**Background**

Operators who supply mountain huts, masts and remote work sites need to move freight where no road goes and a crewed helicopter costs too much to call out. The product is an unmanned transport helicopter in the 110 kg class. It is sold through dealers to crews of two who bring it in a van and look after it themselves, far from a workshop. We expect to build 100 a year.

**Goals**

- Carry up to 50 kg of freight within a take-off mass of 110 kg. The empty aircraft weighs 60 kg.
- Fly for 40 minutes with 45 kg on board.
- Hover fully loaded on a day of 30 °C without overheating.
- Let the power unit keep running with the rotor at rest while the crew loads, and let the rotors run on if it stops.
- Give the freight or its instruments 150 W at 28 V.
- Let one person roll the unloaded aircraft, otherwise ready to fly, on firm ground, lifting no more than 20 kg.
- Give access to the power unit and electronics with hand tools.

**Constraints**

- With the main blades off, it fits a van bay 3.0 m long and 1.25 m high, and passes an 850 mm door.
- Existing load frames clamp to two parallel round bars of 25 mm diameter, 454 mm between centres and at least 500 mm long. The aircraft must provide these.
- It works outdoors, from grass and gravel.
- The maker is a light-aircraft and machinery builder. Its shop and regular suppliers cover casting, forging, machining, gear cutting, sheet metal, tube work, welding, moulding and forming of plastics and rubber, woodwork, additive manufacture, heat treatment, coating and circuit boards. Composite lay-up isn't available.

## Design

### What 110 kg asks of the rotor

Take-off weight is 110 × 9.81 = 1,080 N. A 3,110 mm rotor sweeps 7.6 m², so the ideal hover power is 8.2 kW. At an assumed 65 % efficiency that is 12.6 kW, or 144 N m at 840 rpm. A 2.6 m rotor would need 15.1 kW, nearly all of the 15.8 kW that the mast is rated for.

The tail must balance the peak mast torque: 220 N m / 1.745 m = 126 N.

Other cases:
- The whole 490 N of freight hangs at one end of one bar.
- A 3 g landing falls on four feet.

### Choosing the layout

| Choice | Taken | Alternative, and why it loses |
|---|---|---|
| Energy | 300 cc petrol twin, 22 kW | Batteries: 12.6 kW for 40 min is 8.4 kWh, or 42 kg at 0.2 kWh/kg. The full tank holds 7 kg |
| Reduction, 6,400 to 840 rpm | Spiral bevel 20:40, then spur 21:80 | One bevel stage: a 152-tooth wheel of module 2.5 is 380 mm across |
| Tail drive | Toothed belt with a quarter twist | Shaft: needs right-angle gears at both ends of a 1.64 m run |
| Boom | Two pressed 1 mm halves, about 1.6 kg, bending about 1 mm under 126 N | 100 × 2 mm tube: 2.2 kg, and bends 1.8 mm under 126 N |
| Main blade | Aluminium nose, cedar behind | Solid aluminium: about 5.7 kg, pulling some 37 kN on a bearing good for 18.6 kN turning |

The engine lies ahead of the mast, the tank behind it, and the electronics on the floor between the side plates. The freight bars run along both sides.

### Getting 22 kW to the mast

The engine gives 33 N m. A centrifugal clutch engages at 3,000 rpm and slips at 45 N m, so the rotor rests at idle. A sprag freewheel of 85 N m lets the rotors run on. The bevels are a bought, ground pair. The spurs are hobbed and case-hardened.

Engine and gearbox are bolted together and float on rubber as one, so the clutch stays aligned. Two riveted portals stiffen the frame under the gearbox's feet.

| Axis | Needs | Has |
|---|---|---|
| Main rotor | 144 N m in hover | 180 N m rated, 220 peak |
| Tail rotor, 5,120 rpm | about 5.5 N m, or 230 N in the belt | 15 mm HTD 5M belt; its life with the twist is to be tested |
| Swashplate, three servos | about 100 N each | 4 N m / 25 mm = 160 N rated |
| Tail pitch | 154 N × 18 mm = 2.8 N m | 4 N m rated, 8 peak |

The swashplate figure assumes 15 N m of pitching moment on both blades alike, still to be measured. If the two moments oppose each other, one servo sees about 200 N, which is over its rating but under its 320 N peak. Should the measurement confirm that, the swashplate needs servos rated at 200 N × 25 mm = 5 N m.

### Holding the blades

Two blades on a teetering yoke need no separate flapping hinges. The yoke hangs 19 mm under its pivot. A paddle bar above it feeds its flapping into the blade pitch through mixing levers.

A blade of about 2.2 kg with its centre at 0.8 m pulls with 14 kN. A roller thrust bearing takes this in each grip. An 8 mm fitted bolt holds the spindle in double shear: 14,000 / (2 × 50.3) = 139 MPa. The spindle is one plain diameter, without a shoulder to notch it.

### Freight bars and legs

Each bar is a 25 × 1.5 mm tube, 596 mm long, on three hangers. All 490 N at its rear end, 80 mm past the last hanger's face, gives 39 N m and 64 MPa.

The legs are two bows of 50 × 12 mm flat bar. At 3 g each foot carries 810 N. The leg's pin stands 230 mm inboard of the foot, so the bow carries 186 N m from there to the other leg. At the inboard bolt hole that is 189 MPa in 6061-T6, which yields at about 240 MPa.

Two 100 mm wheels sit ahead of the skids, clear of the ground. Lifting the boom's end tips the aircraft onto them.

### Keeping it cool and powered

Two fans press 0.21 m³/s through a radiator in the nose. A baffle fills the pod round the core to within about 10 mm, so little air slips back. The stream takes 245 W/K at 71 % effectiveness. An estimated 8.5 kW of hover heat therefore puts the coolant 49 K above the air.

A 500 W generator feeds the 28 V bus, which draws 490 W with fans and freight outlet at full power. The battery covers the servos' peaks. The stop button cuts ignition and fuel, and leaves the servos live.

The tail servo's lead runs inside the boom, through an eye that keeps it off the belt. Signal and power leads cross the floor through grommets.

### Materials and processes at 100 a year

| Pieces | Material | Process, and what it asks |
|---|---|---|
| Gear cases | 6061-T6 | Milled; the bearing seats of each plate bored in one set-up |
| Yoke, grips, levers, swashplate | 7075-T6 | Milled or turned; yoke, grips and swashplate rings black anodised |
| Spindles, geared shafts, main gear | 16MnCr5 | Turned, case-hardened; seats or bores ground |
| Mast, tail shaft | 42CrMo4 | Turned, nickel-plated |
| Paddle bar | 42CrMo4 | Tempered to yield at 900 MPa, nickel-plated |
| Side plates, floor, bulkheads | 5052-H32 | Laser-cut; all but the floor folded, with open flanges for riveting |
| Boom | 5052-H32 | Pressed with 3° draft, welded along the seam |
| Pod | PC-ABS | Vacuum-formed in two halves from 3 mm sheet |
| Main blades | 7075-T6 and cedar | Routed, dowelled, bonded |
| Tail blades, paddle noses | Phenolic laminate | Routed from plate |
| Exhaust | S235, DC01 | Bent, cut and spun, then welded |
| Tank, 9.5 litres | HDPE | Rotationally moulded |
| Pod stays, boom rib, van wedges | PA12 | Powder printed; no tool for four different stays |

Engine, radiator, bearings, servos, clutch rotor and avionics boxes are bought.

### Building and opening it

1. Fit out the floor; rivet the frame; add bows, skids and wheels.
2. Mount the gearbox, then engine, radiator and exhaust.
3. Add the boom. Thread the belt over its pulley while the right tail plate is loose, then tension it in the slots of both plates and fit the tail rotor.
4. Fit swashplate, tank, head and battery.
5. Close the pod and bolt on the main blades.

For service, the catches unhook and two screws free each pod half. The battery leaves through the right side's window.

### Check against the brief

| Target | Verdict |
|---|---|
| Empty mass 60 kg | Missed: about 65 kg, estimated. 5 kg must come out. The steel exhaust, about 2.9 kg as drawn, and the boom's 1.3 kg of plates can't give that alone, so every part must be weighed and the heaviest lightened |
| 45 kg for 40 min at 110 kg | Missed: 110 − 65 − 5 kg of fuel leaves 40 kg; at 60 kg empty it would be 45 kg |
| 50 kg within 110 kg | Missed: 110 − 65 leaves 45 kg before fuel. Even at 60 kg empty, 50 kg leaves no room for fuel: may the take-off mass rise, or would 45 kg do? The bar itself sees 64 MPa with 50 kg at its end |
| 40 min | To be tested; 15 kW at 0.5 kg/kWh burns 5 kg of the 7 kg |
| Hover at 30 °C | To be tested; coolant estimated at 79 °C. The power sums are for sea level: the buyer must name the highest site, and hover power and cooling be worked out for it |
| Idle with rotor at rest, run-on | Met: clutch engages at 3,000 rpm; freewheel |
| 150 W at 28 V | Not shown yet: 150 / 28 = 5.4 A suits the 10 A socket, but the bus draws an estimated 490 W of the generator's 500 W. The outlet's 7.5 A fuse isn't in the model yet |
| Rolled by one person | Met: 72 kg × 483 / 2,150 = 16 kg at the boom's end, tank full |
| Access with hand tools | To be tested; catches and two screws free each pod half, but the electronics boxes must come out through the frame's windows |
| Outdoors, from grass and gravel | To be tested; the pod is open underneath |
| 3.0 m long | Met: 2.72 m with tail blades upright, 2.92 m with them level. The longer boom below makes it 2.87 m and 3.07 m, so upright only, and the aircraft comes with two van straps. From both empty blade forks to the rear ends of the freight bars, they keep the rotors from turning |
| 1.25 m high | Met: 1.10 m with the paddle bar held level. Loose, at its full 15° tilt, it would make 1.26 m, 10 mm too high. Two wedges in the 5 mm gaps over and under the bar's pivot hold it level, tied to the straps from the blade forks; no blade fits until they are off |
| 850 mm door | Met: 753 mm over the wheel bolts, paddle bar turned fore and aft |
| Bars for load frames | Met: 25 mm, 454 mm apart, 596 mm long |

Weak spots, and what must change:
- The engine's weight forward needs 16 steel plates in the boom's end, about 1.3 kg. The longer boom needs fewer; how many must be found by weighing.
- At full teeter and lowest collective, a main blade clears the tail rotor by an estimated 38 mm. This must be measured before flight. The discs overlap by 1,555 + 290 − 1,745 = 100 mm, so the boom must grow by 150 mm to part them. Its pressed shape, with the fit of root ring and rib, and the belt must be worked out anew for that length.
- The generator has only 10 W in hand. The bus's full draw must be measured before release; above 500 W, a larger generator has to go in.
- A careless 90 N on a paddle's tip puts about 640 MPa into the bar, which is why it is tempered to yield at 900 MPa. As 90 × 900 / 640 = 127 N still bends it, the crew checks before each flight that it is straight.
- Fatigue life of the blades, the head and the aluminium posts under the offset rod ends is untested. Rig tests must set a life for each.

To the buyer: the model that follows doesn't have the longer boom yet, nor the loose van straps and wedges, nor the freight outlet's fuse, and is about 5 kg too heavy. We can't release it before the boom, the weight, the bus's draw and the fatigue lives are settled.

design.py (build123d, millimetres) builds the pieces and their assembly, and ends with product, the parts list, where each made piece names the folder of its shop programs. Part 1 of 6:

FILE: design.py
"""Unmanned transport helicopter, 110 kg class. x runs aft from the mast, y to the right, z up from the ground."""
import math
from contextlib import contextmanager
from functools import cache

from build123d import *


X, Y, Z, O = Vector(1, 0, 0), Vector(0, 1, 0), Vector(0, 0, 1), Vector(0, 0, 0)
SIDES = (-1, 1)

# ---- Standard parts
PITCH = {3: 0.5, 4: 0.7, 5: 0.8, 6: 1, 8: 1.25, 10: 1.5}
CLEAR = {3: 3.4, 4: 4.5, 5: 5.5, 6: 6.6, 8: 9, 10: 11}
CAP_HEAD = {3: (5.5, 2.5), 4: (7, 3), 5: (8.5, 4), 6: (10, 5), 8: (13, 6), 10: (16, 8)}  # ISO 4762: across, key
BUTTON_HEAD = {3: (5.7, 1.65, 2), 4: (7.6, 2.2, 2.5), 5: (9.5, 2.75, 3), 6: (10.5, 3.3, 4), 8: (14, 4.4, 5)}  # ISO 7380: across, high, key
LOCK_NUT = {4: (7, 3.2, 5), 5: (8, 4.7, 6.2), 6: (10, 5.2, 7.2), 8: (13, 6.8, 9.2), 10: (16, 8.4, 11.4)}  # ISO 10511: flats, hexagon, high
SHOULDER_SCREW = {5: (4, 6, 9, 4), 6: (5, 7, 10, 4.5), 8: (6, 11, 13, 5.5), 10: (8, 13, 16, 7)}  # ISO 7379: thread, its length, head across, high
SHOULDER_OVER = 0.2  # a shoulder is this much longer than its name
JOURNAL = 0.01  # a bearing's seat on a shaft is this much over size, k5
RIVET_HOLE, THIN_NUT = 4.1, 2
BEARINGS = {"688": (8, 16, 5), "6006": (30, 55, 13), "6202": (15, 35, 11), "6203": (17, 40, 12), "6204": (20, 47, 14), "6800": (10, 19, 5), "6804": (20, 32, 7),
            "6810": (50, 65, 7), "F6001": (12, 28, 8), "32005": (25, 47, 15), "81104": (20, 35, 10), "AXK0821": (8, 21, 7.5)}
EYE, EYE_WIDE, EYE_BALL, EYE_BALL_WIDE, EYE_NECK, EYE_STUD = 14, 4.5, 9.5, 10, 11, 8  # M4 rod end for wide angles
LINK_ROD = 6
SET_ROD_END = EYE_NECK + 1 + THIN_NUT  # a link that can be set has 1 mm of free thread and a jam nut at each end
SERVO_CASE, SERVO_UP, SERVO_DOWN, SERVO_AXIS = (66, 30), 15, 41, 16.5  # the large 66 x 30 servo case
SERVO_HOLES = [(x, y) for x in (-54, 21) for y in (-8.9, 8.9)]
SERVO_EAR, HORN_TOP, HORN_SHORT, HORN_LONG = 4, 26, 18, 25
HORN_BALL = HORN_TOP + EYE_BALL_WIDE / 2
LEVER, LEVER_BUSH = 8, 7  # thickness of the levers, and the seat of their 5 x 7 bushes

POD_WALL, POD_SEAM = 2.1, 0.1  # formed from 3 mm sheet; each shell ends so far from the middle
POD_FLOOR = 430  # the open underside
NOSE = (-884, 532)  # top of the blunt nose
NOSE_LEAN, NOSE_DRAFT = 0.68, 0.08
# Each row is a station x and eleven points (y, z), or (y, z, x) where the point leaves its station:
# seam, deck edge, foot of the spine, shoulder ridge, under the ridge, flank, widest crease, waist, lower crease, its foot, skirt.
NOSE_FACE = [(0, 528), (12, 527), (22, 524), (31, 519), (38, 511), (43, 500), (48, 486), (52, 470), (55, 452), (55, 435), (52, 412)]
POD_ROWS = [
    (-878, [(0, 540), (15, 539), (28, 536, -877), (40, 530, -874), (50, 520, -868), (57, 506, -859), (63, 490, -848), (68, 472, -836), (71, 452, -822), (70, 435, -811), (65, 412, -796)]),
    (-790, [(0, 593), (25, 591), (45, 585), (66, 575), (86, 558), (98, 536), (104, 512, -785), (106, 486, -780), (103, 462, -775), (96, 442, -770), (84, 412, -760)]),
    (-667, [(0, 646), (35, 643), (62, 636), (92, 624), (122, 602), (146, 570), (157, 535), (157, 502), (152, 472), (138, 448), (116, 412)]),
    (-560, [(0, 686), (40, 683), (72, 676), (108, 664), (145, 638), (178, 598), (198, 548), (196, 510), (191, 472), (163, 448), (136, 412)]),
    (-461, [(0, 721), (42, 717), (80, 705), (120, 695), (156, 670), (186, 642), (235, 586), (232, 528), (228, 470), (172, 449), (148, 412)]),
    (-373, [(0, 761), (45, 754), (88, 729), (132, 720), (164, 696), (190, 678), (268, 617), (264, 545), (260, 473), (177, 451), (155, 412)]),
    (-283, [(0, 797), (50, 790), (96, 749), (140, 739), (170, 716), (193, 704), (300, 646), (296, 560, -292), (289, 477, -300), (180, 452, -300), (159, 412, -300)]),
    (-228, [(0, 809), (55, 802), (101, 759), (144, 746), (176, 721), (201, 694), (304, 616, -234), (300, 548, -239), (292, 480, -256), (181, 453, -256), (160, 412, -256)]),
    (-188, [(0, 815), (59, 809), (104, 765), (146, 750), (180, 725), (208, 684), (224, 628), (210, 555, -200), (190, 484, -222), (176, 453, -225), (161, 412, -222)]),
    (-90, [(0, 828), (70, 822), (110, 775), (150, 759), (183, 733), (211, 688), (225, 636), (202, 540), (180, 468), (173, 448), (161, 412)]),
    (10, [(0, 835), (76, 829), (112, 778), (152, 762), (184, 732), (210, 690), (224, 642), (187, 488), (178, 456), (171, 442), (161, 412)]),
    (70, [(0, 836), (66, 829), (110, 776), (152, 759), (184, 725), (208, 685), (222, 642), (188, 500), (185, 460), (169, 441), (160, 412)]),
    (125, [(0, 796), (60, 792), (108, 768), (152, 754), (184, 715), (205, 678), (219, 641), (190, 518), (190, 464), (167, 440), (158, 412)]),
    (225, [(0, 784), (62, 779), (107, 759), (153, 741), (182, 695), (198, 664), (209, 634), (191, 550), (198, 472), (161, 440), (153, 412)]),
    (330, [(0, 772), (62, 767), (104, 748), (153, 722), (177, 672), (187, 648), (193, 622), (182, 573), (204, 482), (153, 440), (146, 412)]),
    (415, [(0, 760, 430), (58, 755, 425), (95, 738), (145, 700, 410), (163, 658, 410), (170, 634), (174, 610, 425), (162, 584, 450), (207, 488, 395), (146, 443, 410), (140, 412, 410)]),
    (465, [(0, 747, 538), (45, 742, 508), (78, 730, 468), (118, 694, 450), (140, 650), (143, 622, 500), (142, 600, 540), (136, 582, 578), (209, 491, 438), (139, 446, 480), (133, 412, 468)]),
    (520, [(0, 688, 540), (35, 683, 528), (62, 672, 516), (88, 652, 514), (110, 628, 526), (118, 607, 554), (121, 590, 580), (124, 570, 594), (134, 490, 536), (132, 448, 506), (130, 412, 488)]),
    (590, [(0, 644), (30, 641, 587), (55, 634, 584), (78, 622, 584), (95, 608), (106, 594, 602), (113, 580, 614), (118, 562, 622), (130, 490, 580), (130, 448, 550), (128, 412, 530)]),
    (660, [(0, 624), (27, 622), (51, 616), (72, 606), (88, 594), (100, 581, 664), (108, 567, 670), (114, 551, 672), (126, 490, 650), (127, 448, 630), (125, 412, 615)]),
    (700, [(0, 616), (26, 614), (50, 608), (70, 598), (86, 586), (98, 573), (106, 559), (112, 544), (124, 490), (126, 448, 690), (124, 412, 680)]),
    (740, [(0, 608), (25, 606), (49, 600), (68, 590), (84, 578), (96, 565), (104, 551), (110, 537), (122, 490), (125, 448), (123, 412)])]
POD_CREASES = {1: 22, 3: 16, 6: 18, 7: 20, 8: 16}  # points of a row that are creases, and the width of each blend
POD_STEPS = {7: 30, 8: 22, 9: 20, 17: 16}  # the same for rows: the back of the cheek and of the scoop
POD_REAR = [(499, 424), (580, 530), (660, 628)]  # the arch over the boom
POD_VENTS = [([(-748, 566), (-528, 589), (-526, 568), (-686, 529)], 5), ([(-166, 689), (-91, 691), (-95, 678), (-133, 660), (-163, 679)], 5), ([(580, 568), (494, 454), (447, 492)], 3.2)]
POD_DISHES = [((-728, 552), (-470, 588), 14, 8), ((-155, 682), (-100, 684), 14, 8)]  # hollows round the nose slot and the small vent: the ends (x, z) of each, half its width, its depth
DISH_BLEND = 18
MAST_HOLE = 136
NECK_HOLE, NECK_HOLE_X = 68, 236
DECK_WINDOW, DECK_WINDOW_X = (72, 44), 376
CATCHES, SEAM_TIE, CATCH_RIVETS, CATCH_BASE = (-850, 143, 312, 492, 632), -96, 17, 3
CATCH_RIVET, CATCH_GRIP, CATCH_PEG, CATCH_PEG_Y = 3.2, 5, 4, 7

# ---- Landing gear
TUBE, TUBE_WALL = 25, 1.5  # skids and rails
TRACK, SKID_BEND = 704, 55
SKID_FRONT, SKID_REAR, SKID_ENDS = -345, 363, (-148, 186)  # centres of the loops, and where the upper runs end
LEGS = (-215, 228)
BOW_WIDE, BOW_THICK, BOW_BEND, BOW_TOP = 50, 12, 175, 276
BOW_LEAN = math.degrees(math.asin((TUBE + BOW_THICK) / 4 / SKID_BEND))  # the upper run of the loop touches the bow
BOW_FOOT = TUBE / 2 + 1  # from the runner's axis to the end of the bow
FOOT_BOLTS, FOOT_BOLT_UP, CLAMP_WIDE, CLAMP_BITE, CLAMP_EYE = 7, 28, 32, 0.08, 41
LOOP_BOLTS = 25
WHEEL, WHEEL_WIDE, WHEEL_X, WHEEL_PLATE = 100, 24, -470, 3
SHOE_Y, SHOE_LONG, SHOE_EAR, SHOE_BOLTS, LEG_PIN_Z = 122, 60, 6, 19, 294
LUG_BOLTS = 15
SKID_LOW, SKID_HIGH = TUBE / 2, TUBE / 2 + 2 * SKID_BEND
LOOP_UP = 2 * SKID_BEND * math.cos(math.radians(BOW_LEAN))  # the upper run, seen from the leaning foot of the bow
LOOP_OUT = (TUBE + BOW_THICK) / 2

# ---- Frame
LONGERON, LONGERON_WALL, LONGERON_Z, FRAME_FRONT, FRAME_REAR = 20, 2, 313.5, -238, 302
FLOOR, SIDE, BULKHEAD = 1.5, 2, 2.5  # sheets
FRAME_HALF, FRAME_TOP, TOP_FLANGE = 106, 604, 26  # outside of the side plates
FLOOR_Z = LONGERON_Z + LONGERON + FLOOR
FRAME_EDGE = SHOE_Y + LONGERON / 2
FLANGE_RIVETS = (-140, -90, -20, 90, 160)
BULKHEADS, BULKHEAD_TOP, BULKHEAD_RIVETS = (-236, -122, 176), 440, (352, 424)
BULKHEAD_FLANGE, BULKHEAD_HOLE = 22, 14
PYLONS, PYLON_FLANGE, PYLON_HOLE = {-1: -38, 1: 50}, 27, 16  # two portals brace the rotor: the way that their flanges point, and their backs
PYLON_RIVETS = (*BULKHEAD_RIVETS, 500, 570)
CRADLE_FRONT, CRADLE_REAR, CRADLE_HALF, CRADLE_SHEET = -582, -96, 72, 2
CRADLE_SCREWS = [(x + BULKHEAD_HOLE, y) for x in BULKHEADS[:2] for y in (-50, 50)]
CRADLE_Z = BULKHEAD_TOP + CRADLE_SHEET
RAIL_Y, RAIL_Z, RAIL_FRONT, RAIL_REAR = 227, 384, -280, 316
HANGERS, HANGER_WIDE, HANGER_SCREWS, HANGER_RING = (-200, 42, 228), 16, (396, 418), 33
HANGER_HEEL, HANGER_LEG = 341, 10  # its leg bears on the side plate just over the floor
STAYS, STAY_WIDE, STAY_Z, STAY_INSERT = {"front": -165, "rear": 255}, 14, 439, 6
STAY_BOSS = Vector(0, -11, -19)  # the seat of the screw that bears on the rail
STRUT_FOOT, STRUT_THICK, STRUT_WASHER = 282, 4, 1.6
HOOK_X, HOOK_RIVETS = 38, 9
GEARBOX_FEET = [(x + way * PYLON_HOLE, y) for way, x in PYLONS.items() for y in (-92, 92)]
CUSHION, CUSHION_HIGH, CUSHION_NECK, CUSHION_SQUEEZE = 22, 8, 15, 1  # gearbox and engine float as one, on these four pairs and the engine's mounts
SHELF_SCREWS = [(x, y) for x in (176, 310) for y in (-94, 94)]

# ---- Main gearbox: spiral bevel 20:40, then spur 21:80, together 7.62 to 1
MODULE, PINION_TEETH, GEAR_TEETH, BACKLASH = 2, 21, 80, 0.12
CENTRES = MODULE * (PINION_TEETH + GEAR_TEETH) / 2
# The bevels are a bought pair with ground teeth. At 17 m/s and 33 N m their flanks see about 950 MPa with all service factors, and bear 1,500.
BEVEL_MODULE, BEVEL_TEETH, BEVEL_SPIRAL, BEVEL_STUB, BEVEL_BACKLASH, BEVEL_TOE = 2.5, (20, 40), 35, 0.8, 0.16, 0.7
PINION_BORE, PINION_TOE, PINION_BACK, PINION_LEAD, PINION_KEY = 18, 35, 52, 190, (6, 6, 14)
CRANK_Z = 555
TRAY_Z, TRAY_FLOOR, TRAY_HIGH, TRAY_WALL, TRAY_ROOM, TRAY_END = FRAME_TOP + CUSHION_HIGH, 6, 38, 8, 170, 54
GEAR_LOW, GEAR_HIGH, PINION_OVER, GEAR_HUB = 10, 32, 2, 34
LID, LID_BOSS, LID_CAP = 5, 12, 17
LID_Z = TRAY_Z + TRAY_HIGH
LID_SCREWS = [(s * (CENTRES + 31), 0) for s in SIDES] + [(u * x, v * y) for x, y in ((30, 83.8), (95, 42)) for u in SIDES for v in SIDES]
LID_DOWELS = [(0, -89), (-65, 63.7)]
BREATHER, POT_BREATHER, MAST_SENSOR = (-56, 50), (-139, 22), (0, -80)  # the sensor stands 1 mm over the teeth
# A seal on the layshaft parts two oil baths, filled by the breathers' holes: 0.2 litre in the tray, and 0.15 in the pot, where the pinion dips 11 mm.
SHIM, END_FLOAT, LEAD_IN = 0.5, 0.15, 0.6  # shims are picked to set the bevels' mesh, and this float of each upright shaft
UNDER_BEARING, MAST_SUMP = SHIM + END_FLOAT, 12
POT, POT_ROOM, POT_FLOOR, POT_LOW, POT_NECK = 114, 106, 523, 499, 77
POT_EARS = [(x, s * y) for x, y in ((-28, 62), (8, 65)) for s in SIDES]
LAYSHAFT_LOW, TAKEOFF_LOW, MAST_LOW = 509, 559, 599
CARRIER_NOSE, CARRIER_FLANGE, CARRIER_SCREWS = 102, 6, 76  # along the input shaft from the bevels' apex
CARRIER_ANGLES = (40, 135, 225, 320)  # of its screws, from the top: they fit only with the oil gallery uppermost
INPUT_SEAT, CONE, CONE_SPACER, SLEEVE, SPRAG_AT, SPRAG = 55, BEARINGS["32005"][2], 4, 32, 104, (25, 52, 15)
SLEEVE_AT = INPUT_SEAT + 2 * CONE + CONE_SPACER
SPRAG_KEY, SPRAG_KEY_FLOOR = (8, 5, 14), 9.4  # DIN 6885-3, as the CSK 25 P takes it; 33 N m press its flank with 94 MPa
CARRIER, CARRIER_RING, CARRIER_GROOVE, CARRIER_CORD, SLEEVE_RING = 63, 72, 2.8, (60, 2), 2  # the O-rings are squeezed by a quarter and a fifth
ROTOR_SEAT = 135  # the clutch rotor's washer
DRUM, DRUM_END, BELL, BELL_END, BELL_SCREWS = 90, 146, 108, 154, 122
# The wheel flings oil into a gallery over the inner cup, which drops it between the two bearings. Each pumps it outward, and a drilled return drains the room behind the seal.
GALLERY, GALLERY_AT, RETURN, RETURN_AT, OIL_ROOM, OIL_ROOM_SPAN = 6, 24.5, 4, 26.75, 52, (86, 94)
TOWER, TOWER_TOP, TOWER_BEARING, TOWER_FLANGE, TOWER_SCREWS = 64, 772, 747, 6, 82
TOWER_Z = LID_Z + LID_BOSS
MAST, MAST_TOP, MAST_PLAY = 25, 1034, 0.04
BELT_WIDE, BELT_THICK, PULLEY_TEETH, BELT_PITCH = 15, 1.8, (48, 30), 5  # HTD 5M
BELT_Z, PULLEY_SEAT = TAKEOFF_LOW + 11, 14
DRAW = 0.3  # a shaft ends this far inside a hub, so that its end screw draws the hub to the shoulder
INPUT_PLACE = Plane((-CENTRES, 0, CRANK_Z), x_dir=Z, z_dir=-X).location

# ---- Engine, a bought opposed twin whose cylinders fill the cheeks
ENGINE_FACE, CRANK_NOSE = -CENTRES - BELL_END, BELL_END - ROTOR_SEAT - 0.3
CRANK, CRANK_TAPER = 25, 0.1  # the clutch rotor is drawn onto the taper, which carries 170 N m
CYLINDER_X, PORT_Y, PORT_Z = -325, 97, 508
PLUG_SEAT, PLUG_CAP = 216, 31  # the plugs sit in wells in the heads, so that their caps stay 19 mm from the pod
ENGINE_FEET = [(x, y) for x in (-400, -275) for y in (-45, 45)]
MOUNT, MOUNT_HIGH = 25, 20
THROTTLE_AT, THROTTLE_SERVO = Vector(CYLINDER_X, -38, 655), Vector(-235, -7, 655)
BRACKET_Z, BRACKET_SHEET, BRACKET_SCREWS = 624, 4, [(-270, 12), (-270, 23)]
RADIATOR_X, RADIATOR, RADIATOR_FOOT, RADIATOR_TANK = -547, (64, 310, 153), 13, 22
RADIATOR_FEET = [(RADIATOR_X + x, y) for x in (-20, 20) for y in (-45, 45)]
RADIATOR_BACK, RADIATOR_LOW = RADIATOR_X + RADIATOR[0] / 2, CRADLE_Z + RADIATOR_FOOT
SPIGOT_Y, SPIGOTS, SPIGOT, SPIGOT_LONG = (RADIATOR[1] - RADIATOR_TANK) / 2, {-1: 24, 1: 118}, 19, 24  # outlet and inlet, by side and height
BAFFLE, BAFFLE_SCREWS = 1, (50, 95)
AIR_DUCT, AIR_DUCT_Z, AIR_BOX, AIR_SNOUT = 44, 660, 92, Vector(-62, 0, 21)  # the engine breathes cold air from ahead of the baffle
# Outside air comes in by the nose slots and from under the nose. Two fans in a shroud press 0.21 m3/s of it aft through the whole core, at 5.2 m/s and 370 Pa,
# and it leaves by the open underside and the vents. That is 245 W/K at 71 % effectiveness: on a day of 30 C the coolant stays at 79 C in a loaded hover (8.5 kW)
# and at 96 C at the drive's rating (11.5 kW); under its cap it boils at 125 C.
FAN, FAN_DEEP, FAN_Y, SHROUD, SHROUD_BOSS = 120, 38, 62, 22, 10
FAN_HOLES = [(u * 52.5, v * 52.5) for u in SIDES for v in SIDES]
FAN_SCREWS = [(s * FAN_Y + y, z) for s in SIDES for y, z in FAN_HOLES]
FAN_X, FAN_Z = RADIATOR_X - RADIATOR[0] / 2 - SHROUD, RADIATOR_LOW + RADIATOR[2] / 2
PORT_SCREWS, PORT_FLANGE, PORT_GASKET = 27, 6, 1

# ---- Exhaust
HEADER, HEADER_WALL, HEADER_BEND, HEADER_Z, HEADER_FRONT = 35, 1.5, 53, 388, -437
SILENCER, SILENCER_AT, SILENCER_HALF, SILENCER_DOME = 130, (-319, 290), 128, 26
MUFFLER, MUFFLER_AT, MUFFLER_HALF, MUFFLER_DOME = 75, (-302, 183), 88, 16
EXHAUST_WALL, DOME_KNUCKLE, NECK_PIPE, OUTLET = 1, 0.6, 40, 25
GUSSET, GUSSET_WIDE = 3, 44  # carries the silencers past each header's loop

# ---- Swashplate and its servos
SWASH_Z, SWASH_BALLS, SWASH_DROP = 840, 52, 18  # the fixed ring's balls lie this far under the centre
SWASH_BEARING, SWASH_SPHERE = -20, 40.7  # 6810 between the rings, and the ball on the mast
SWASH_PIVOT, SWASH_BALL_LONG = (47, 18), 28  # GEH 25 C, which tilts by 17 degrees
SNAP_RING, SNAP_GROOVE, SHAFT_RING, BORE_RING = 1.5, 1.6, (48.8, 53.4), (66.2, 61.6)  # groove and rim of two rings without lugs, which pass 4 mm apart
# A lip in the turning ring meets the mast at 8 degrees. That is 6.3 degrees of blade cyclic with the bar following, and 5.7 of teeter, short of its stop;
# the autopilot keeps to 7.5 degrees, and to a collective of -2 to 14.5 degrees.
COLLECTIVE, CYCLIC, CYCLIC_LIP = (-16, 13), 8, 32
SERVO_ANGLES, SERVO_Z, SERVO_SWING, DECK_SHEET = (60, 180, 300), 709, 55, 4  # of the 20.5 mm each way, the highest collective takes 13 and full cyclic 7.2
DECK_Z = TOWER_Z + TOWER_FLANGE
PIVOT_FLAT, RADIUS_LINK = 30, 56
SCISSOR_Z = SWASH_Z - SWASH_DROP - RADIUS_LINK
WASHOUT_ARM, WASHOUT_BALL, WASHOUT_PIVOT, WASHOUT_SLOPE = 46, 48, 6, 8
WASHOUT_Z = SWASH_Z + RADIUS_LINK + WASHOUT_ARM * math.sin(math.radians(WASHOUT_SLOPE))
SLIDER_HALF, SLIDER_NECK, SLIDER_BORE, BOOT, BOOT_LONG = 8, 34, 25.06, 52, 40
PIVOT_PLAY = SHOULDER_OVER / 2

# ---- Rotor head: at 840 rpm each grip pulls with 14 kN, and bends its spindle with up to 160 N m
BLOCK_LOW, BLOCK_TOP, BLOCK_HALF, BLOCK_WINDOW = 951, 1100, 18, 14.2
TEETER_Z, DAMPER_Z, HUB_Z, BAR_Z = 1019, 979, 1000, 1072
YOKE_END, YOKE_HALF, YOKE_WINDOW, DAMPER = 97, 27, (52, 19.1), 24  # a paddle rod keeps 2 mm from its window at any collective, cyclic and teeter
# Two webs in the yoke meet the block at this angle. There a blade that its pull has straightened passes the tail rotor by 38 mm at the lowest collective, and by 63 at mid stroke.
TEETER, TEETER_STOP, YOKE_WEB = 6, 23.6, 29
TEETER_NEEDLES, TEETER_RING, TEETER_BOSS, TEETER_BOLT = 14, 14, 28, 80  # bore of the needle bearings, length of their inner rings; each takes 4.4 kN of the 8.5 that it bears
PRECONE, SPINDLE_BOLT = 2, 72
GRIP, GRIP_START, GRIP_END, GRIP_SHOULDER, GRIP_THREAD, GRIP_FLAT = 46, 100, 184, 143.5, 168, 18
SPINDLE, NEEDLES, SPINDLE_END = 20, (GRIP_START + 0.5, GRIP_SHOULDER - 12.5), GRIP_SHOULDER + BEARINGS["81104"][2]  # the 81104 bears 48 kN at rest, and 18.6 kN turning
SPINDLE_START = YOKE_WINDOW[0] + 0.5
SPINDLE_SEAT, SPINDLE_WASHER = 20, 5  # half the yoke's width under the fitted bolt
FORK_THREAD, FORK_SHIM, LOCK_FLAT, ARM_FLAT = 38, 1, 22, 20  # the shim is peeled until the fork seats with its lock holes in line
CUP_PRESS = 0.04  # a drawn cup in aluminium, R7
LOCK_BOLT, BLADE_BOLT, FORK_GAP, ARM_SCREWS = 177, 218, 22, (117, 128)
ARM_TENON = 8  # left standing between the grip's flats, it keys the pitch arm
PITCH_BALL = (27, -58)
SEESAW_TILT = 4
SEESAW_HALF, SEESAW_FLAT, MIX_PIVOT, MIX_SHORT, MIX_LONG = 100, 14, 28, 30, 52
BAR, BAR_HALF, PADDLE_BALL, PADDLE_ARM_AT = 10, 424, 42, 108
FERRULE_START, FERRULE_BOLT, PADDLE_ROOT = 402, 413, 436
# Each paddle pulls with 1.2 kN and is balanced on the bar, which is drilled only inside the ferrules; 90 N on a tip would bend it.
BAR_WALL, PINCH_BOLT, PINCH_FLAT, PINCH_SLIT = 2, 6.55, 4.5, 1  # each arm's pinch bolt lies along a flat on the bar's side, where flapping doesn't strain it
PADDLE_SPIGOT, PADDLE_PIN, PADDLE_PIN_AT = (12, 60), (4, 16), 42
LONG_LINK, SHORT_LINK = 235, 64  # for 7 degrees of pitch at mid stroke, and 12 more each way

# Rows: along the span from the bolt, ahead of the pitch axis, behind it, thickness, how square the section is, twist.
ROTOR_RADIUS = 1555
BLADE_ROWS = [(-24, 25, 25, 24, 1, 0), (45, 25, 25, 24, 1, 0), (80, 26, 32, 23, 0.85, 0.5), (115, 28, 52, 21.5, 0.55, 1.5), (150, 30, 88, 20, 0.25, 2.5), (185, 32, 120, 19, 0.07, 3), (215, 33, 135, 18.5, 0, 3),
              (450, 33, 135, 17, 0, 2.5), (485, 33, 97, 16, 0, 2), (ROTOR_RADIUS - BLADE_BOLT - 30, 33, 97, 13.5, 0, -2), (ROTOR_RADIUS - BLADE_BOLT - 10, 28, 95, 11.5, 0, -2), (ROTOR_RADIUS - BLADE_BOLT, 16, 92, 7.5, 0, -2)]
AFTERBODY_START, SPAR_TAPER, SPAR_BACK = (95, 14), 260, -3  # the glue line, along the span and behind the pitch axis
BLADE_DOWELS, BLADE_DOWEL = (320, 640, 960, 1280), (4, 24)
PADDLE_ROWS = [(0, 11, 11, 19, 0.9, 0), (25, 19, 25, 19, 0.55, 0), (60, 29, 50, 18, 0.2, 0), (95, 33, 67, 17, 0, 0), (245, 33, 67, 15, 0, 0), (262, 29, 64, 12, 0, 0), (270, 20, 58, 7, 0, 0)]
PADDLE_JOINT = (34, 14)  # where the afterbody starts, along the span and behind the bar
TRAILING_EDGE, BLADE_BUSH, BLADE_BOLT_LONG, BLADE_BOLT_COLLAR, BLADE_NUT_FLANGE = 1.4, 14, 55, 5, 3

BOOM_PLACE = Pos(377, 0, 503.5) * Rot(0, -2.7, 0)  # x runs along the seam from the root
BOOM_WALL, BOOM_DRAFT, BOND, BOOM_TRIM = 1, 3, 0.1, 0.08  # each trimmed edge stops short of the seam
# Rows: along the boom, half the width, depth under the seam, height over it.
BOOM_ROWS = [(0, 106, 135, 104), (16, 106, 135, 104), (32, 106, 135, 104), (60, 103, 108, 101), (135, 97, 91, 97), (205, 88, 86, 94), (285, 79, 87, 90), (480, 70, 80, 82), (670, 62, 73, 74),
             (960, 51.5, 64, 63), (1230, 41, 54, 51.5), (1270, 41, 54, 51.5), (1303, 41, 54, 51.5)]
BOOM_FULL = (0.85, 0.57)  # how square the section is at the root, and further aft
ROOT_RING, ROOT_SPIGOT, ROOT_SCREWS, ROOT_LUG_Z = 18, 22, (-45, -5, 35), -103
RIB_AT, RIB_LONG, RIB_SCREWS, RIB_EYE = 612, 16, (55, -53), -63  # the eye keeps the servo's lead off the belt
COLLAR, COLLAR_WALL, COLLAR_FLOOR, COLLAR_BOSS, COLLAR_SCREWS = 36, 2.5, 6, 19, (-34, 0, 34)
COLLAR_TAPS, TAKE_UP = 13, 4  # the tail plates slide this far each way in their slots; as drawn the belt is stretched by 2 mm, of which 25 K change 0.8

# Steel plates in the boom's end trim the engine's weight: with oil and coolant the centre of mass lies 16 mm ahead of the mast with the tank empty, and 13 behind it
# with the tank full. That takes at most 2.1 of the teeter's 6 degrees. Their number is set when the aircraft is weighed.
TRIM_PLATES, TRIM_THICK, TRIM_GAP, TRIM_SEAT, TRIM_BOLTS = 8, 6, 13, 4, [(30.5, -8), (30.5, 8)]  # on each side of the belt

# ---- Tail: sizes from the tail shaft's axis, aft, right and up along the boom
TAIL_AT = Vector(1370, 0, 12)
TAIL_PLACE = BOOM_PLACE * Pos(TAIL_AT)
PLATE_Y, PLATE = 20, 6
IDLER_AT, IDLER, STANDOFF_AT, SHELF_BOLTS = (-31, 38), 24, (0, -88), ((41, 2), (41, -15))
SHELF_TOP, SHELF, SHELF_FOOT = 16, 5, (33, 49, -23)
TAIL_SHAFT, TAIL_BEARING_Y, TAIL_ROTOR_Y, TAIL_HUB_HALF = 12, 18.25, 120, 10
TAIL_LEAN, TAIL_PITCH = 1, 6
TAIL_GRIP, TAIL_GRIP_START, TAIL_SHOULDER, TAIL_BOLT, TAIL_FLAT, TAIL_GAP, TAIL_RADIUS = 22, 14, 41, 75, 10, 10, 290
# A blade's 2.8 kN go through one hardened sleeve into both ears: 160 MPa of bending in the sleeve, 28 MPa on the blade's hole. The bolt only holds the stack together.
TAIL_SLEEVE, TAIL_ROOT, TAIL_HEEL, TAIL_BORE, TAIL_CHEEK = 10, TAIL_GAP - 0.1, 12.5, 21.1, 15
TAIL_BELL, TAIL_EAR, TAIL_THRUST = 27, 13, TAIL_SHOULDER + 5.5  # at 5,120 rpm each grip pulls with 4 kN on needles that bear 22 at rest
TAIL_SLEEVE_LONG, TAIL_NOSE = 2 * TAIL_EAR - 0.2, 12  # the nut draws the ears onto the root, and then seats on the sleeve
TAIL_SPINDLE_END = TAIL_THRUST + BEARINGS["AXK0821"][2] + 0.1  # the screw seats on the spindle, and leaves the bearings free
TAIL_BALL, TAIL_LINK, BALL_POST = (25, -26), 44, 11
SPIDER_Y = TAIL_ROTOR_Y + TAIL_BALL[1] * math.sin(math.radians(TAIL_PITCH)) - TAIL_LINK
SLIDER_SEAT, SLIDER_TRAVEL, SLIDER_KEY_Y = 16, 7.2, 63
SLIDER_HOLE = TAIL_SHAFT + 0.07  # with the anodising and the shaft's nickel it runs with 0.07 of play
RING_Y, RING_TOP = SPIDER_Y - SLIDER_SEAT - 3.5, 22
RING, RING_BACK, RING_CLIP = 40, 7, (33.2, 29.4, 1.2)  # a snap ring holds the bearing against the ring's shoulder
LEVER_X, LEVER_AFT, LEVER_PIN = 45, 41, 8
TAIL_SERVO = Vector(LEVER_X + LEVER_AFT - HORN_SHORT, RING_Y - TAIL_LINK, SHELF_TOP)
TAIL_ROWS = [(-14, 13, 13, 11.5, 1, 0), (12, 13, 13, 11.5, 1, 0), (28, 12.5, 17, 10.2, 0.6, 0), (42, 12, 26, 7.8, 0.2, 0), (54, 12, 33, 6.2, 0, 0), (TAIL_RADIUS - TAIL_BOLT - 6, 12, 33, 4.2, 0, 0), (TAIL_RADIUS - TAIL_BOLT, 9, 31, 3.4, 0, 0)]

TANK_WALL, TANK_EDGE, TANK_SHOULDER, TANK_BILGE = 3, 18, 75, 22
SADDLE, SADDLE_HALF, STRAP_WIDE, STRAP, STRAP_SCREW = 4, 180, 25, 1, 171
TANK_PAD, PAD_SQUEEZE = 8, 2.2  # the straps press the tank into its foam
TANK_LOW = FRAME_TOP + SADDLE + TANK_PAD - PAD_SQUEEZE
SUMP_HALF, SUMP_DEEP, SUMP_PLAY = 74, 16, 1  # the sump hangs between the saddles, and stops the tank fore and aft
TANK_ROWS = [(146, 158, 742), (330, 158, 742), (447, 122, 720)]  # station, half the width, top
NECK, NECK_LONG, NECK_RING, NECK_THREAD, CAP, CAP_HIGH = 56, 46, 16, 14, 92, 32
NECK_PLACE = Pos(234, 0, 775) * Rot(0, 20, 0)
PICKUP, PICKUP_HOLE = Vector(222, -60, TANK_ROWS[0][2]), 16

# ---- Electrics on the frame's floor: x, y, long, wide, high
BOXES = {"Battery": (290, 0, 60, 112, 74), "Flight controller": (-25, -55, 110, 70, 36), "Radio": (105, -55, 90, 56, 24), "Ignition box": (-44, 55, 106, 60, 30),
         "Servo regulator": (245, -45, 70, 45, 22), "Laser altimeter": (278, 62, 44, 44, 30)}  # the altimeter looks down behind the rear bow
BOX_PLUG = 14
BATTERY_Z, BATTERY_TRAY, TRAY_FLANGE, TRAY_SCREWS = 440, 2, 19, [(-22, 11), (22, 11)]  # the battery stands aft on a tray, which comes out through the right side's window
BOARD_AT, BOARD, BOARD_THICK, BOARD_POST = (90, 48), (150, 90), 1.6, 10
BOARD_HOLES = [(u * (BOARD[0] / 2 - 4.5), v * (BOARD[1] / 2 - 4.5)) for u in SIDES for v in SIDES]
OUTLETS = {"battery": (-62, 10), "generator": (-62, 28), "fan": (-58, -33), "payload": (-44, -34), "regulator": (-22, -33), "release": (3, -34),
           "radio": (27, -33), "controller": (41, -33), "ignition": (58, -33), "stop": (66, -12)}  # the board's upright plugs, no two of a kind
GROMMET_HOLE, GROMMETS = 14, [(-91, -70), (45, -88), (45, -10), (290, -85), (290, 10)]
PANEL_X, BREAKER_X, PANEL_Z = 120, 90, 398
ANTENNA_X, ANTENNA_Z, ANTENNA, ANTENNA_SCREWS, ANTENNA_PLATE = 482, 700, 58, 22, 3  # under the pod's hump, above all metal and far from the heavy leads
LOAD_PLUG, TAIL_PLUG = Vector(-168, -120, 274), Vector(41, -18, SHELF_TOP)


def sin(a):
    return math.sin(math.radians(a))


def cos(a):
    return math.cos(math.radians(a))


def polar(r, a, z=0):
    return Vector(r * cos(a), r * sin(a), z)


def tight(d):
    """A bearing's pressed seat in its housing, N7."""
    return round(d - (0.03 if d > 34 else 0.02 if d > 20 else 0.01), 2)


def at(origin, z=Z, x=None):
    """The place whose axes z and x point these ways."""
    return Plane(Vector(origin), x_dir=x, z_dir=z).location


def point(place, *p):
    return (place * Pos(*p)).position


def heading(place, way):
    return point(place, way) - place.position


def rounded(corners, radius=0):
    """A polygon with round corners: (u, v), or (u, v, its own radius)."""
    spots, arcs = [Vector(c[0], c[1]) for c in corners], []
    for k, (p, c) in enumerate(zip(spots, corners)):
        r, a, b = c[2] if len(c) > 2 else radius, (spots[k - 1] - p).normalized(), (spots[(k + 1) % len(spots)] - p).normalized()
        half = math.acos(a.dot(b)) / 2
        arcs.append((p + a * (r / math.tan(half)), p + (a + b).normalized() * (r / math.sin(half) - r), p + b * (r / math.tan(half))) if r else (p, None, p))
    edges = []
    for (a, m, b), (c, _, _) in zip(arcs, arcs[1:] + arcs[:1]):
        edges += ([Edge.make_three_point_arc(a, m, b)] if m is not None else []) + ([Edge.make_line(b, c)] if (c - b).length > 1e-6 else [])
    face = Face(Wire(edges))
    return face if face.normal_at().Z > 0 else -face


def hull(*discs):
    """The outline of a band drawn anticlockwise round discs (u, v, diameter); it passes behind a disc of negative diameter."""
    rims = [(Vector(u, v), d / 2) for u, v, d in discs]
    leave = [math.degrees(math.atan2((b - a).Y, (b - a).X) - math.acos((r - s) / (b - a).length)) for (a, r), (b, s) in zip(rims, rims[1:] + rims[:1])]
    edges = []
    for k, ((a, r), (b, s)) in enumerate(zip(rims, rims[1:] + rims[:1])):
        wrap = (leave[k] - leave[k - 1]) % 360 - 360 * (r < 0)
        if r:
            edges.append(Edge.make_three_point_arc(*(a + polar(r, leave[k - 1] + wrap * t) for t in (0, 0.5, 1))))
        edges.append(Edge.make_line(a + polar(r, leave[k]), b + polar(s, leave[k])))
    return Face(Wire(edges))


def disc(d, u=0, v=0):
    return Face(Wire.make_circle(d / 2, Plane((u, v, 0))))


def oblong(u0, u1, v0, v1, radius=0):
    return rounded([(u0, v0), (u1, v0), (u1, v1), (u0, v1)], radius)


def mirrored(half):
    """An outline from its right half."""
    return [*half, *((-p[0], *p[1:]) for p in half[::-1] if p[0])]


def strip(line, thick, radius):
    """The section of a bent sheet along its middle line; radius is inside the bends."""
    spots, sides = [Vector(*p[:2]) for p in line], {-1: [], 1: []}
    for k, p in enumerate(spots):
        a, b = ((spots[i + 1] - spots[i]).normalized() for i in (max(k - 1, 0), min(k, len(spots) - 2)))
        out, turn = Z.cross(a + b).normalized(), a.cross(b).Z
        for s in SIDES:
            q, r = p + out * (s * thick / 2 / out.dot(Z.cross(a))), line[k][2] if len(line[k]) > 2 else radius
            sides[s].append((q.X, q.Y, (r + thick * (turn * s < 0)) * (abs(turn) > 1e-6)))
    return rounded(sides[1] + sides[-1][::-1])


def pad(sketch, along, start, end, mode=Mode.ADD):
    """Extrudes a sketch along X (drawn as y, z), Y (drawn as x, z) or Z (drawn as x, y)."""
    plane = Plane.YZ if along == X else Plane.XZ if along == Y else Plane.XY
    extrude(Pos(along * start) * (plane * sketch), amount=abs(end - start), dir=along * math.copysign(1, end - start), mode=mode)


def cut(sketch, along, start, end):
    pad(sketch, along, start, end, Mode.SUBTRACT)


def turn(profile, along=Z, mode=Mode.ADD):
    """Revolves a profile of (diameter, place along the axis)."""
    out = Z if along == X else X
    revolve(Face(Wire.make_polygon([out * (d / 2) + along * s for d, s in profile])), Axis(O, along), mode=mode)


def stepped(start, *steps, edge=0.5):
    """One side of a turned profile from steps (diameter, end). Its outer corners get a chamfer; a negative edge makes it a bore's."""
    line = []
    for k, (d, end) in enumerate(steps):
        for s, near, way in ((steps[k - 1][1] if k else start, k - 1, 1), (end, k + 1, -1)):
            free = not 0 <= near < len(steps) or (d - steps[near][0]) / edge > 3.5
            line += [(d - 2 * edge, s), (d, s + way * abs(edge))][::way] if free else [(d, s)]
    return line


def shaft(start, *steps, along=Z, edge=0.5):
    turn([(0, start), *stepped(start, *steps, edge=edge), (0, steps[-1][1])], along)


def bore(start, *steps, along=Z, edge=0.3):
    turn([(0, start), *stepped(start, *steps, edge=-edge), (0, steps[-1][1])], along, Mode.SUBTRACT)


def drill(d, spots, way, depth):
    add([Solid.make_cylinder(d / 2, depth, Plane(Vector(p), z_dir=way)) for p in spots], mode=Mode.SUBTRACT)


def tap(d, spots, way, depth):
    """Blind tapped holes, with the drill's run under the thread."""
    drill(d, spots, way, depth)
    drill(round(d - PITCH[d], 1), spots, way, depth + 2 * PITCH[d])


def bearing_seat(d, mouth, way, depth):
    """A milled bore with a lead-in. At a bearing's own size it is H7, and the outer ring slides in."""
    drill(d, [mouth], way, depth)
    add(Solid.make_cone(d / 2 + LEAD_IN, d / 2, LEAD_IN, Plane(Vector(mouth), z_dir=way)), mode=Mode.SUBTRACT)


def key_seat(wide, long, middle, floor):
    """A closed keyseat along z, on the side toward +x."""
    cut(hull((0, middle - (long - wide) / 2, wide), (0, middle + (long - wide) / 2, wide)), X, floor, floor + 10)


def hexagon(flats):
    return rounded([tuple(polar(flats / 2 / cos(30), a))[:2] for a in range(0, 360, 60)])


def socket(key, top, depth):
    cut(hexagon(key), Z, top, top - depth)


@cache
def make_cap_screw(d, length):
    head, key = CAP_HEAD[d]
    with BuildPart() as screw:
        shaft(-length, (d, 0), edge=0.1 * d)
        turn([(0, 0), (head, 0), (head, 0.9 * d), (head - 0.2 * d, d), (0, d)])
        socket(key, d, 0.55 * d)
    return screw.part


@cache
def make_button_screw(d, length):
    head, high, key = BUTTON_HEAD[d]
    with BuildPart() as screw:
        turn([(0, -length), (0.8 * d, -length), (d, 0.1 * d - length), (d, 0), (head, 0), (head, 0.15 * high), (0.85 * head, 0.55 * high), (0.45 * head, high), (0, high)])
        socket(key, high, 0.6 * high)
    return screw.part


@cache
def make_tapping_screw(d, length):
    with BuildPart() as screw:
        turn([(0, -length), (0.4 * d, -length), (d, 0.5 * d - length), (d, 0), (1.9 * d, 0), (1.9 * d, 0.4 * d), (1.3 * d, 0.75 * d), (0, 0.75 * d)])
        for u, v in ((0.45 * d, 0.1 * d), (0.1 * d, 0.45 * d)):
            cut(oblong(-u, u, -v, v), Z, 0.75 * d, 0.35 * d)
    return screw.part


@cache
def make_set_screw(d, length):
    with BuildPart() as screw:
        shaft(-length, (d, 0), edge=0.1 * d)
        socket(d / 2, 0, 0.45 * d)
    return screw.part


@cache
def make_shoulder_screw(d, length):
    thread, run, head, high = SHOULDER_SCREW[d]
    with BuildPart() as screw:
        shaft(-length - SHOULDER_OVER - run, (thread, -length - SHOULDER_OVER), (d - 0.03, 0), (head, high), edge=0.2)
        socket(CAP_HEAD[thread][1], high, 0.6 * high)
    return screw.part


@cache
def make_lock_nut(d):
    flats, high, top = LOCK_NUT[d]
    with BuildPart() as nut:
        pad(hexagon(flats), Z, 0, high)
        turn([(0, high), (0.94 * flats, high), (0.8 * flats, top), (0, top)])
        drill(d, [O], Z, top)
    return nut.part


@cache
def make_thin_nut():
    with BuildPart() as nut:
        pad(hexagon(LOCK_NUT[4][0]), Z, 0, THIN_NUT)
        drill(4, [O], Z, THIN_NUT)
    return nut.part


@cache
def make_clinch_nut():
    with BuildPart() as nut:
        turn([(4, -0.9), (5.4, -0.9), (5.4, 0), (7.9, 0), (7.9, 2), (4, 2)])
    return nut.part


def blind_rivet(d, grip):
    """As set, with the stub of its mandrel."""
    tail = [(0, 1.3), (0.9, 1.3), (1.08, 1), (1.44, 0.4), (1.3, 0), (1, 0)]
    head = [(1, 0), (2.1, 0), (2.1, 0.14), (1.3, 0.33), (0.6, 0.4), (0.6, 0.12), (0, 0.12)]
    with BuildPart() as rivet:
        turn([*((u * d, -grip - v * d) for u, v in tail), *((u * d, v * d) for u, v in head)])
    return rivet.part


@cache
def make_o_ring(inside, cord):
    with BuildPart() as seal:
        revolve(Plane.XZ * disc(cord, (inside + cord) / 2), Axis.Z)
    return seal.part


@cache
def make_needle_bearing(d):
    """Drawn cup and needles in one, 12 wide."""
    with BuildPart() as cup:
        shaft(0, (d + 6, 12), edge=0.4)
        bore(0, (d + 0.8, 1.5), (d + 0.03, 10.5), (d + 0.8, 12), edge=0.1)
    return cup.part


@cache
def make_ring(inside, outside, long):
    """Washers, shims, plain bushes and spacers as sold."""
    with BuildPart() as ring:
        turn([(inside, 0), (outside, 0), (outside, long), (inside, long)])
    return ring.part


@cache
def make_dowel(d, length):
    with BuildPart() as pin:
        shaft(0, (d, length), edge=0.1 * d)
    return pin.part


@cache
def make_key(wide, high, long):
    """DIN 6885 A, lying along z on x = 0."""
    with BuildPart() as key:
        pad(hull((0, (wide - long) / 2, wide), (0, (long - wide) / 2, wide)), X, 0, high)
    return key.part


@cache
def make_square_key(wide, high, long):
    """DIN 6885 B, which bears over its whole length."""
    with BuildPart() as key:
        pad(oblong(-wide / 2, wide / 2, -long / 2, long / 2), X, 0, high)
    return key.part


@cache
def make_oil_seal(inside, outside):
    with BuildPart() as seal:
        turn([(outside, 0), (outside, 7), (outside - 3, 7), (outside - 3, 2), (inside + 5, 2), (inside + 4, 6), (inside, 5), (inside, 4), (inside + 2, 0)])
    return seal.part


@cache
def make_circlip(groove, rim, thick):
    with BuildPart() as clip:
        turn([(groove, 0), (rim, 0), (rim, thick), (groove, thick)])
        cut(oblong(0, 60, -3, 3), Z, 0, thick)
    return clip.part


def ball_track(size, play):
    """The inner ring's raceway, or with play the outer ring's balls in it as one ridge"""
    d, outside, wide = BEARINGS[size]
    rim, floor = (d + k * (outside - d) + 2 * play for k in (0.32, 0.28))
    return [(rim, 0.4 * wide + play), (floor, 0.4 * wide + play), (floor, 0.6 * wide - play), (rim, 0.6 * wide - play)]


@cache
def make_inner_ring(size):
    """The shaft's part of a bearing: inner ring, cone with its rollers, or shaft washer with its rollers or needles."""
    d, outside, wide = BEARINGS[size]
    rim = d + 0.32 * (outside - d)
    with BuildPart() as ring:
        if size == "32005":
            turn([(d, 0), (rim + 2, 0), (rim + 5, 2), (43.9, 3.55), (38.4, 14), (rim, wide), (d, wide)])
        elif size in ("81104", "AXK0821"):
            turn([(d + 1, 0.32 * wide), (outside - 2, 0.32 * wide), (outside - 2, 0.7 * wide), (outside - 0.2, 0.7 * wide), (outside - 0.2, wide), (d, wide), (d, 0.7 * wide), (d + 1, 0.7 * wide)])
        else:
            turn([(d, 0), (rim, 0), *ball_track(size, 0), (rim, wide), (d, wide)])
    return ring.part


@cache
def make_outer_ring(size):
    """The housing's part of a bearing: outer ring with its balls and seals, cup, or housing washer."""
    d, outside, wide = BEARINGS[size]
    rim, land = d + 0.32 * (outside - d) + 0.1, outside - 0.3 * (outside - d)
    with BuildPart() as ring:
        if size == "32005":
            turn([(44, 3.5), (outside, 3.5), (outside, wide), (38, wide)])
        elif size in ("81104", "AXK0821"):
            turn([(d + 1, 0), (outside, 0), (outside, 0.32 * wide - 0.02), (d + 1, 0.32 * wide - 0.02)])
        else:
            turn([(rim, 0.3), (land, 0.3), (land, 0), (outside, 0), (outside, wide), (land, wide), (land, wide - 0.3), (rim, wide - 0.3), *ball_track(size, 0.05)[::-1]])
        if size == "F6001":
            turn([(land, 0), (30.5, 0), (30.5, 1.75), (land, 1.75)])
    return ring.part


@cache
def make_rod_end_eye():
    with BuildPart() as eye:
        shaft(-EYE_WIDE / 2, (EYE, EYE_WIDE / 2), along=Y)
        turn([(0, -6), (4, -6), (LINK_ROD, -9), (LINK_ROD, -EYE_NECK), (4, -EYE_NECK), (4, -EYE_NECK - EYE_STUD), (0, -EYE_NECK - EYE_STUD)])
        Sphere(EYE_BALL / 2 + 0.03, rotation=(90, 0, 0), mode=Mode.SUBTRACT)
    return eye.part


@cache
def make_rod_end_ball():
    with BuildPart() as ball:
        Sphere(EYE_BALL / 2, rotation=(90, 0, 0))
        pad(disc(5.6), Y, -EYE_BALL_WIDE / 2, EYE_BALL_WIDE / 2)
        drill(4.05, [Y * -EYE_BALL_WIDE], Y, 2 * EYE_BALL_WIDE)
    return ball.part


def link_rod(centres, end=EYE_NECK):
    """The rod of a link whose balls lie so far apart; it stops that far short of each."""
    with BuildPart() as rod:
        pad(disc(LINK_ROD), Z, end, centres - end)
        tap(4, [Z * end], Z, EYE_STUD + 1)
        tap(4, [Z * (centres - end)], -Z, EYE_STUD + 1)
    return rod.part


@cache
def make_servo():
    long, wide = SERVO_CASE
    with BuildPart() as case:
        pad(oblong(SERVO_AXIS - long, SERVO_AXIS, -wide / 2, wide / 2, 3), Z, -SERVO_DOWN, SERVO_UP)
        pad(oblong(-58, 25, -14, 14, 3), Z, 0, SERVO_EAR)
        pad(hull((0, 0, 18), (-14, 0, 14)), Z, SERVO_UP, SERVO_UP + 2)
        drill(CLEAR[4], SERVO_HOLES, Z, SERVO_EAR)
        drill(8.06, [Z * 5], Z, 12)
    return case.part


@cache
def make_servo_horn():
    with BuildPart() as horn:
        shaft(5.05, (8, HORN_TOP + 2))
        pad(hull((0, 0, 15), (0, -HORN_LONG, 9)), Z, HORN_TOP - 5, HORN_TOP)
        drill(4, [(0, -r, HORN_TOP) for r in (HORN_SHORT, HORN_LONG)], -Z, 5)
    return horn.part

def servo_window():
    long, wide = SERVO_CASE
    return oblong(SERVO_AXIS - long - 0.4, SERVO_AXIS + 0.4, -wide / 2 - 0.4, wide / 2 + 0.4, 3)


def blended(line, creases):
    """A control polygon with a point added on each side of every crease, which keeps its blend short."""
    out = []
    for k, p in enumerate(line):
        beside = [p + (q - p) * min(creases[k] / (q - p).length, 0.35) for q in (line[k - 1], line[k + 1])] if k in creases else []
        out += beside[:1] + [p] + beside[1:]
    return out


def smoothed(line, count):
    """Points along the quadratic spline of a control polygon, count to each span."""
    ends = [line[0], *((a + b) / 2 for a, b in zip(line[1:-2], line[2:-1])), line[-1]]
    return [a * (1 - t) ** 2 + p * 2 * t * (1 - t) + b * t * t for a, p, b in zip(ends, line[1:], ends[1:]) for t in (k / count for k in range(count))] + [line[-1]]


def nose_x(y, z):
    return NOSE[0] + NOSE_LEAN * (NOSE[1] - z) + NOSE_DRAFT * y


def dished(p):
    """A point of the skin, pressed in where it lies in a hollow."""
    share = lambda t: min(max(t, 0), 1)
    for *ends, half, deep in POD_DISHES:
        a, b = (Vector(x, p.Y, z) for x, z in ends)
        off = (a + (b - a) * share((p - a).dot(b - a) / (b - a).dot(b - a)) - p).length
        p -= Y * (deep * (1 + cos(180 * share((off - half) / DISH_BLEND))) / 2)
    return p


@cache
def pod_net(wall):
    """The right half's sections as control points, wall inside the skin."""
    rows = [[Vector(nose_x(y, z), y, z) for y, z in NOSE_FACE]] + [[Vector(p[2] if len(p) > 2 else x, *p[:2]) for p in row] for x, row in POD_ROWS]
    net = list(zip(*(map(dished, smoothed(blended(line, POD_STEPS), 3)) for line in zip(*(blended(row, POD_CREASES) for row in rows)))))
    if not wall:
        return net
    inner = []
    for i, row in enumerate(net):
        inner.append([])
        for j, p in enumerate(row):
            alongs = [(net[k + 1][j] - net[k][j]).normalized() for k in (i - 1, i) if 0 <= k < len(net) - 1]
            acrosses = [(row[k + 1] - row[k]).normalized() for k in (j - 1, j) if 0 <= k < len(row) - 1]
            mean = (alongs[0] + alongs[-1]).cross(acrosses[0] + acrosses[-1]).normalized()
            lean = sum(mean.dot(a.cross(b).normalized()) for a in alongs for b in acrosses) / len(alongs) / len(acrosses)
            inward = mean if j else Vector(mean.X, 0, mean.Z) / (1 - mean.Y ** 2)  # the seam stays in its plane
            q = p - inward * (wall / math.sqrt(lean))
            inner[-1].append(Vector(q.X if i < len(net) - 1 else p.X, q.Y, q.Z))
    lid = wall * math.hypot(1, NOSE_LEAN)
    clear = lambda p: p.X - nose_x(p.Y, p.Z) - lid
    inner[0] = [p + (q - p) * (clear(p) / (clear(p) - clear(q))) for p, q in zip(inner[0], inner[1])]
    return inner


def pod_rows(wall, past):
    """With past the sections run on beyond the seam, as the forming plug does."""
    return [[a + (a - b) * (past / b.Y), b, *rest] for a, b, *rest in pod_net(wall)]


@cache
def pod_skin(wall, past=0):
    return Shell.make_loft([Wire([Edge.make_bspline(row, [0, 0, *range(len(row) - 1), len(row) - 2, len(row) - 2], 2)]) for row in pod_rows(wall, past)]).face()


@cache
def pod_plug(wall, past=0):
    """The right half as a solid, wall inside the skin: the skin, closed at nose, back, seam and skirt."""
    skin, net = pod_skin(wall, past), pod_rows(wall, past)
    (nose, *_, rear), seam, skirt = skin.edges().sort_by(Axis.X), min(skin.edges(), key=lambda e: e.center().Y), min(skin.edges(), key=lambda e: e.center().Z)
    (a, b), (c, d) = ((row[0], row[-1]) for row in (net[0], net[-1]))
    front, back = Vector(b.X - NOSE_DRAFT * (b.Y + past), -past, b.Z), Vector(d.X, -past, d.Z)
    flats = [Face(Wire([edge, *Wire.make_polygon(corners, close=False).edges()])) for edge, corners in ((nose, (a, front, b)), (rear, (c, back, d)), (seam, (a, front, back, c)))]
    return Solid(Shell([skin, *flats, Face.make_surface_from_curves(skirt, Edge.make_line(*sorted((front, back), key=lambda p: (p - skirt @ 0).length)))]))


def pod_spot(start, way, wall=0):
    """Where a line from outside meets the right half's skin, or its inside, and the outward normal there."""
    spot, normal = min(pod_skin(wall).find_intersection_points(Axis(start, way)), key=lambda hit: (hit[0] - Vector(start)).length)
    return spot, normal if normal.dot(way) < 0 else -normal


@cache
def catch_places():
    """The catches and, last, the tie straddle the seam, level with the skin at their rivets."""
    hits = [pod_spot((x, CATCH_RIVETS, 900), -Z) for x in (*CATCHES, SEAM_TIE)]
    return [at((spot.X, 0, spot.Z), Vector(out.X, 0, out.Z), Vector(out.Z, 0, -out.X)) for spot, out in hits]


def catch_rivet_height(where):
    """Of the head over the skin, when the blind end bears on the sloping wall; the rubber gives the rest."""
    up = heading(where, Z)
    spot, out = pod_spot(point(where, 0, CATCH_RIVETS, 5), -up, POD_WALL)
    return CATCH_GRIP - 0.1 + (spot - where.position).dot(up) - 0.65 * CATCH_RIVET * out.cross(up).length


@cache
def make_catch_rivet():
    return blind_rivet(CATCH_RIVET, CATCH_GRIP)


def catch_wing(outline, side):
    """The half of a catch's base that is riveted to one shell; it rides over the seam's crown."""
    pad(outline & oblong(-30, 30, side * 0.3, side * 30), Z, 0, CATCH_BASE)
    cut(rounded(mirrored([(14, 0), (0, 2.6)])), X, -20, 20)
    drill(CATCH_RIVET + 0.1, [Y * side * CATCH_RIVETS], Z, CATCH_BASE)


def catch_outline():
    return rounded([(s * x, s * y) for s in SIDES for x, y in ((-8, -23), (8, -23), (17, -8), (17, 8))], 5)


def tie_outline():
    return hull((0, -CATCH_RIVETS, 16), (0, CATCH_RIVETS, 16))


@cache
def make_catch():
    """The latch on the left shell, which hooks over the keeper's peg."""
    with BuildPart() as catch:
        catch_wing(catch_outline(), -1)
        pad(rounded([(-12, CATCH_BASE), (12, CATCH_BASE), (11, 10, 3), (-2, 16, 5), (-11, 12, 4)]), X, -5, 5)
        pad(hull((-4, 3.5, 6), (5, 3.5, 6)) & oblong(-10, 10, CATCH_BASE, 10), X, -13, 13)
        pad(rounded(mirrored([(13.5, -8, 3), (13.5, 8, 3)])), Z, CATCH_BASE, CATCH_BASE + 1.5)
        drill(CATCH_PEG, [(0, CATCH_PEG_Y, CATCH_BASE)], Z, 5)
    return catch.part


@cache
def make_catch_keeper():
    with BuildPart() as keeper:
        catch_wing(catch_outline(), 1)
        pad(disc(CATCH_PEG, 0, CATCH_PEG_Y), Z, CATCH_BASE, CATCH_BASE + 4.5)
    return keeper.part


@cache
def make_seam_tie():
    with BuildPart() as tie:
        catch_wing(tie_outline(), -1)
        pad(rounded(mirrored([(12, CATCH_BASE), (10, CATCH_BASE + 1.5), (0, CATCH_BASE + 2)])), X, -8, 8)
        drill(CATCH_PEG, [(0, CATCH_PEG_Y, CATCH_BASE)], Z, 2)
    return tie.part


@cache
def make_tie_keeper():
    with BuildPart() as keeper:
        catch_wing(tie_outline(), 1)
        pad(disc(CATCH_PEG, 0, CATCH_PEG_Y), Z, CATCH_BASE, CATCH_BASE + 2)
    return keeper.part


def pod_holes():
    """The drilled holes of the right half as (spot on the skin, outward, diameter)."""
    return [(*stay_spot(end), CLEAR[4]) for end in STAYS] + [(point(where, 0, CATCH_RIVETS, 0), heading(where, Z), round(CATCH_RIVET + 0.1, 1)) for where in catch_places()]


@cache
def make_right_pod_shell():
    with BuildPart() as shell:
        add(pod_plug(0))
        with BuildSketch(Plane.XZ.offset(-POD_SEAM)):
            with BuildLine():
                Polyline(POD_REAR[-1], (POD_REAR[-1][0], 900), (-900, 900), (-900, POD_FLOOR), (POD_REAR[0][0] + 4, POD_FLOOR), *POD_REAR[1:])
            make_face()
        extrude(amount=-400, mode=Mode.INTERSECT)
        add(pod_plug(POD_WALL), mode=Mode.SUBTRACT)
        for corners, radius in POD_VENTS:
            extrude(Plane.XZ * rounded(corners, radius), amount=-400, mode=Mode.SUBTRACT)
        with BuildSketch(Plane.XY.offset(720)):
            Circle(MAST_HOLE / 2)
            with Locations((NECK_HOLE_X, 0)):
                Circle(NECK_HOLE / 2)
            with Locations((DECK_WINDOW_X, 0)):
                RectangleRounded(*DECK_WINDOW, 6)
        extrude(amount=150, mode=Mode.SUBTRACT)
        add([Solid.make_cylinder(d / 2, 8, Plane(spot + out * 2, z_dir=-out)) for spot, out, d in pod_holes()], mode=Mode.SUBTRACT)
    return shell.part


@cache
def make_left_pod_shell():
    return mirror(make_right_pod_shell(), Plane.XZ)


def foot_place(x, side):
    """On the runner's axis under a leg: z runs up the leaning bow, y outward."""
    return Pos(x, side * TRACK / 2, SKID_LOW) * Rot(0, 0, 90 - 90 * side) * Rot(BOW_LEAN, 0, 0)


def bow_line():
    """Foot and knee of the bow's middle line on the right."""
    top = BOW_TOP - BOW_THICK / 2
    return (TRACK / 2 - BOW_FOOT * sin(BOW_LEAN), SKID_LOW + BOW_FOOT * cos(BOW_LEAN)), (TRACK / 2 - (top - SKID_LOW) * sin(BOW_LEAN) / cos(BOW_LEAN), top)


@cache
def make_bow():
    with BuildPart() as bow:
        pad(strip(mirrored(bow_line()), BOW_THICK, BOW_BEND - BOW_THICK / 2), X, -BOW_WIDE / 2, BOW_WIDE / 2)
        for side in SIDES:
            foot = foot_place(0, side)
            drill(CLEAR[5], [point(foot, s * FOOT_BOLTS, BOW_THICK, FOOT_BOLT_UP) for s in SIDES], heading(foot, -Y), 2 * BOW_THICK)
            drill(5, [point(foot, 0, BOW_THICK, LOOP_UP + s * LOOP_BOLTS) for s in SIDES], heading(foot, -Y), 2 * BOW_THICK)
            drill(CLEAR[8], [(0, side * SHOE_Y + s * SHOE_BOLTS, BOW_TOP) for s in SIDES], -Z, BOW_THICK)
    return bow.part
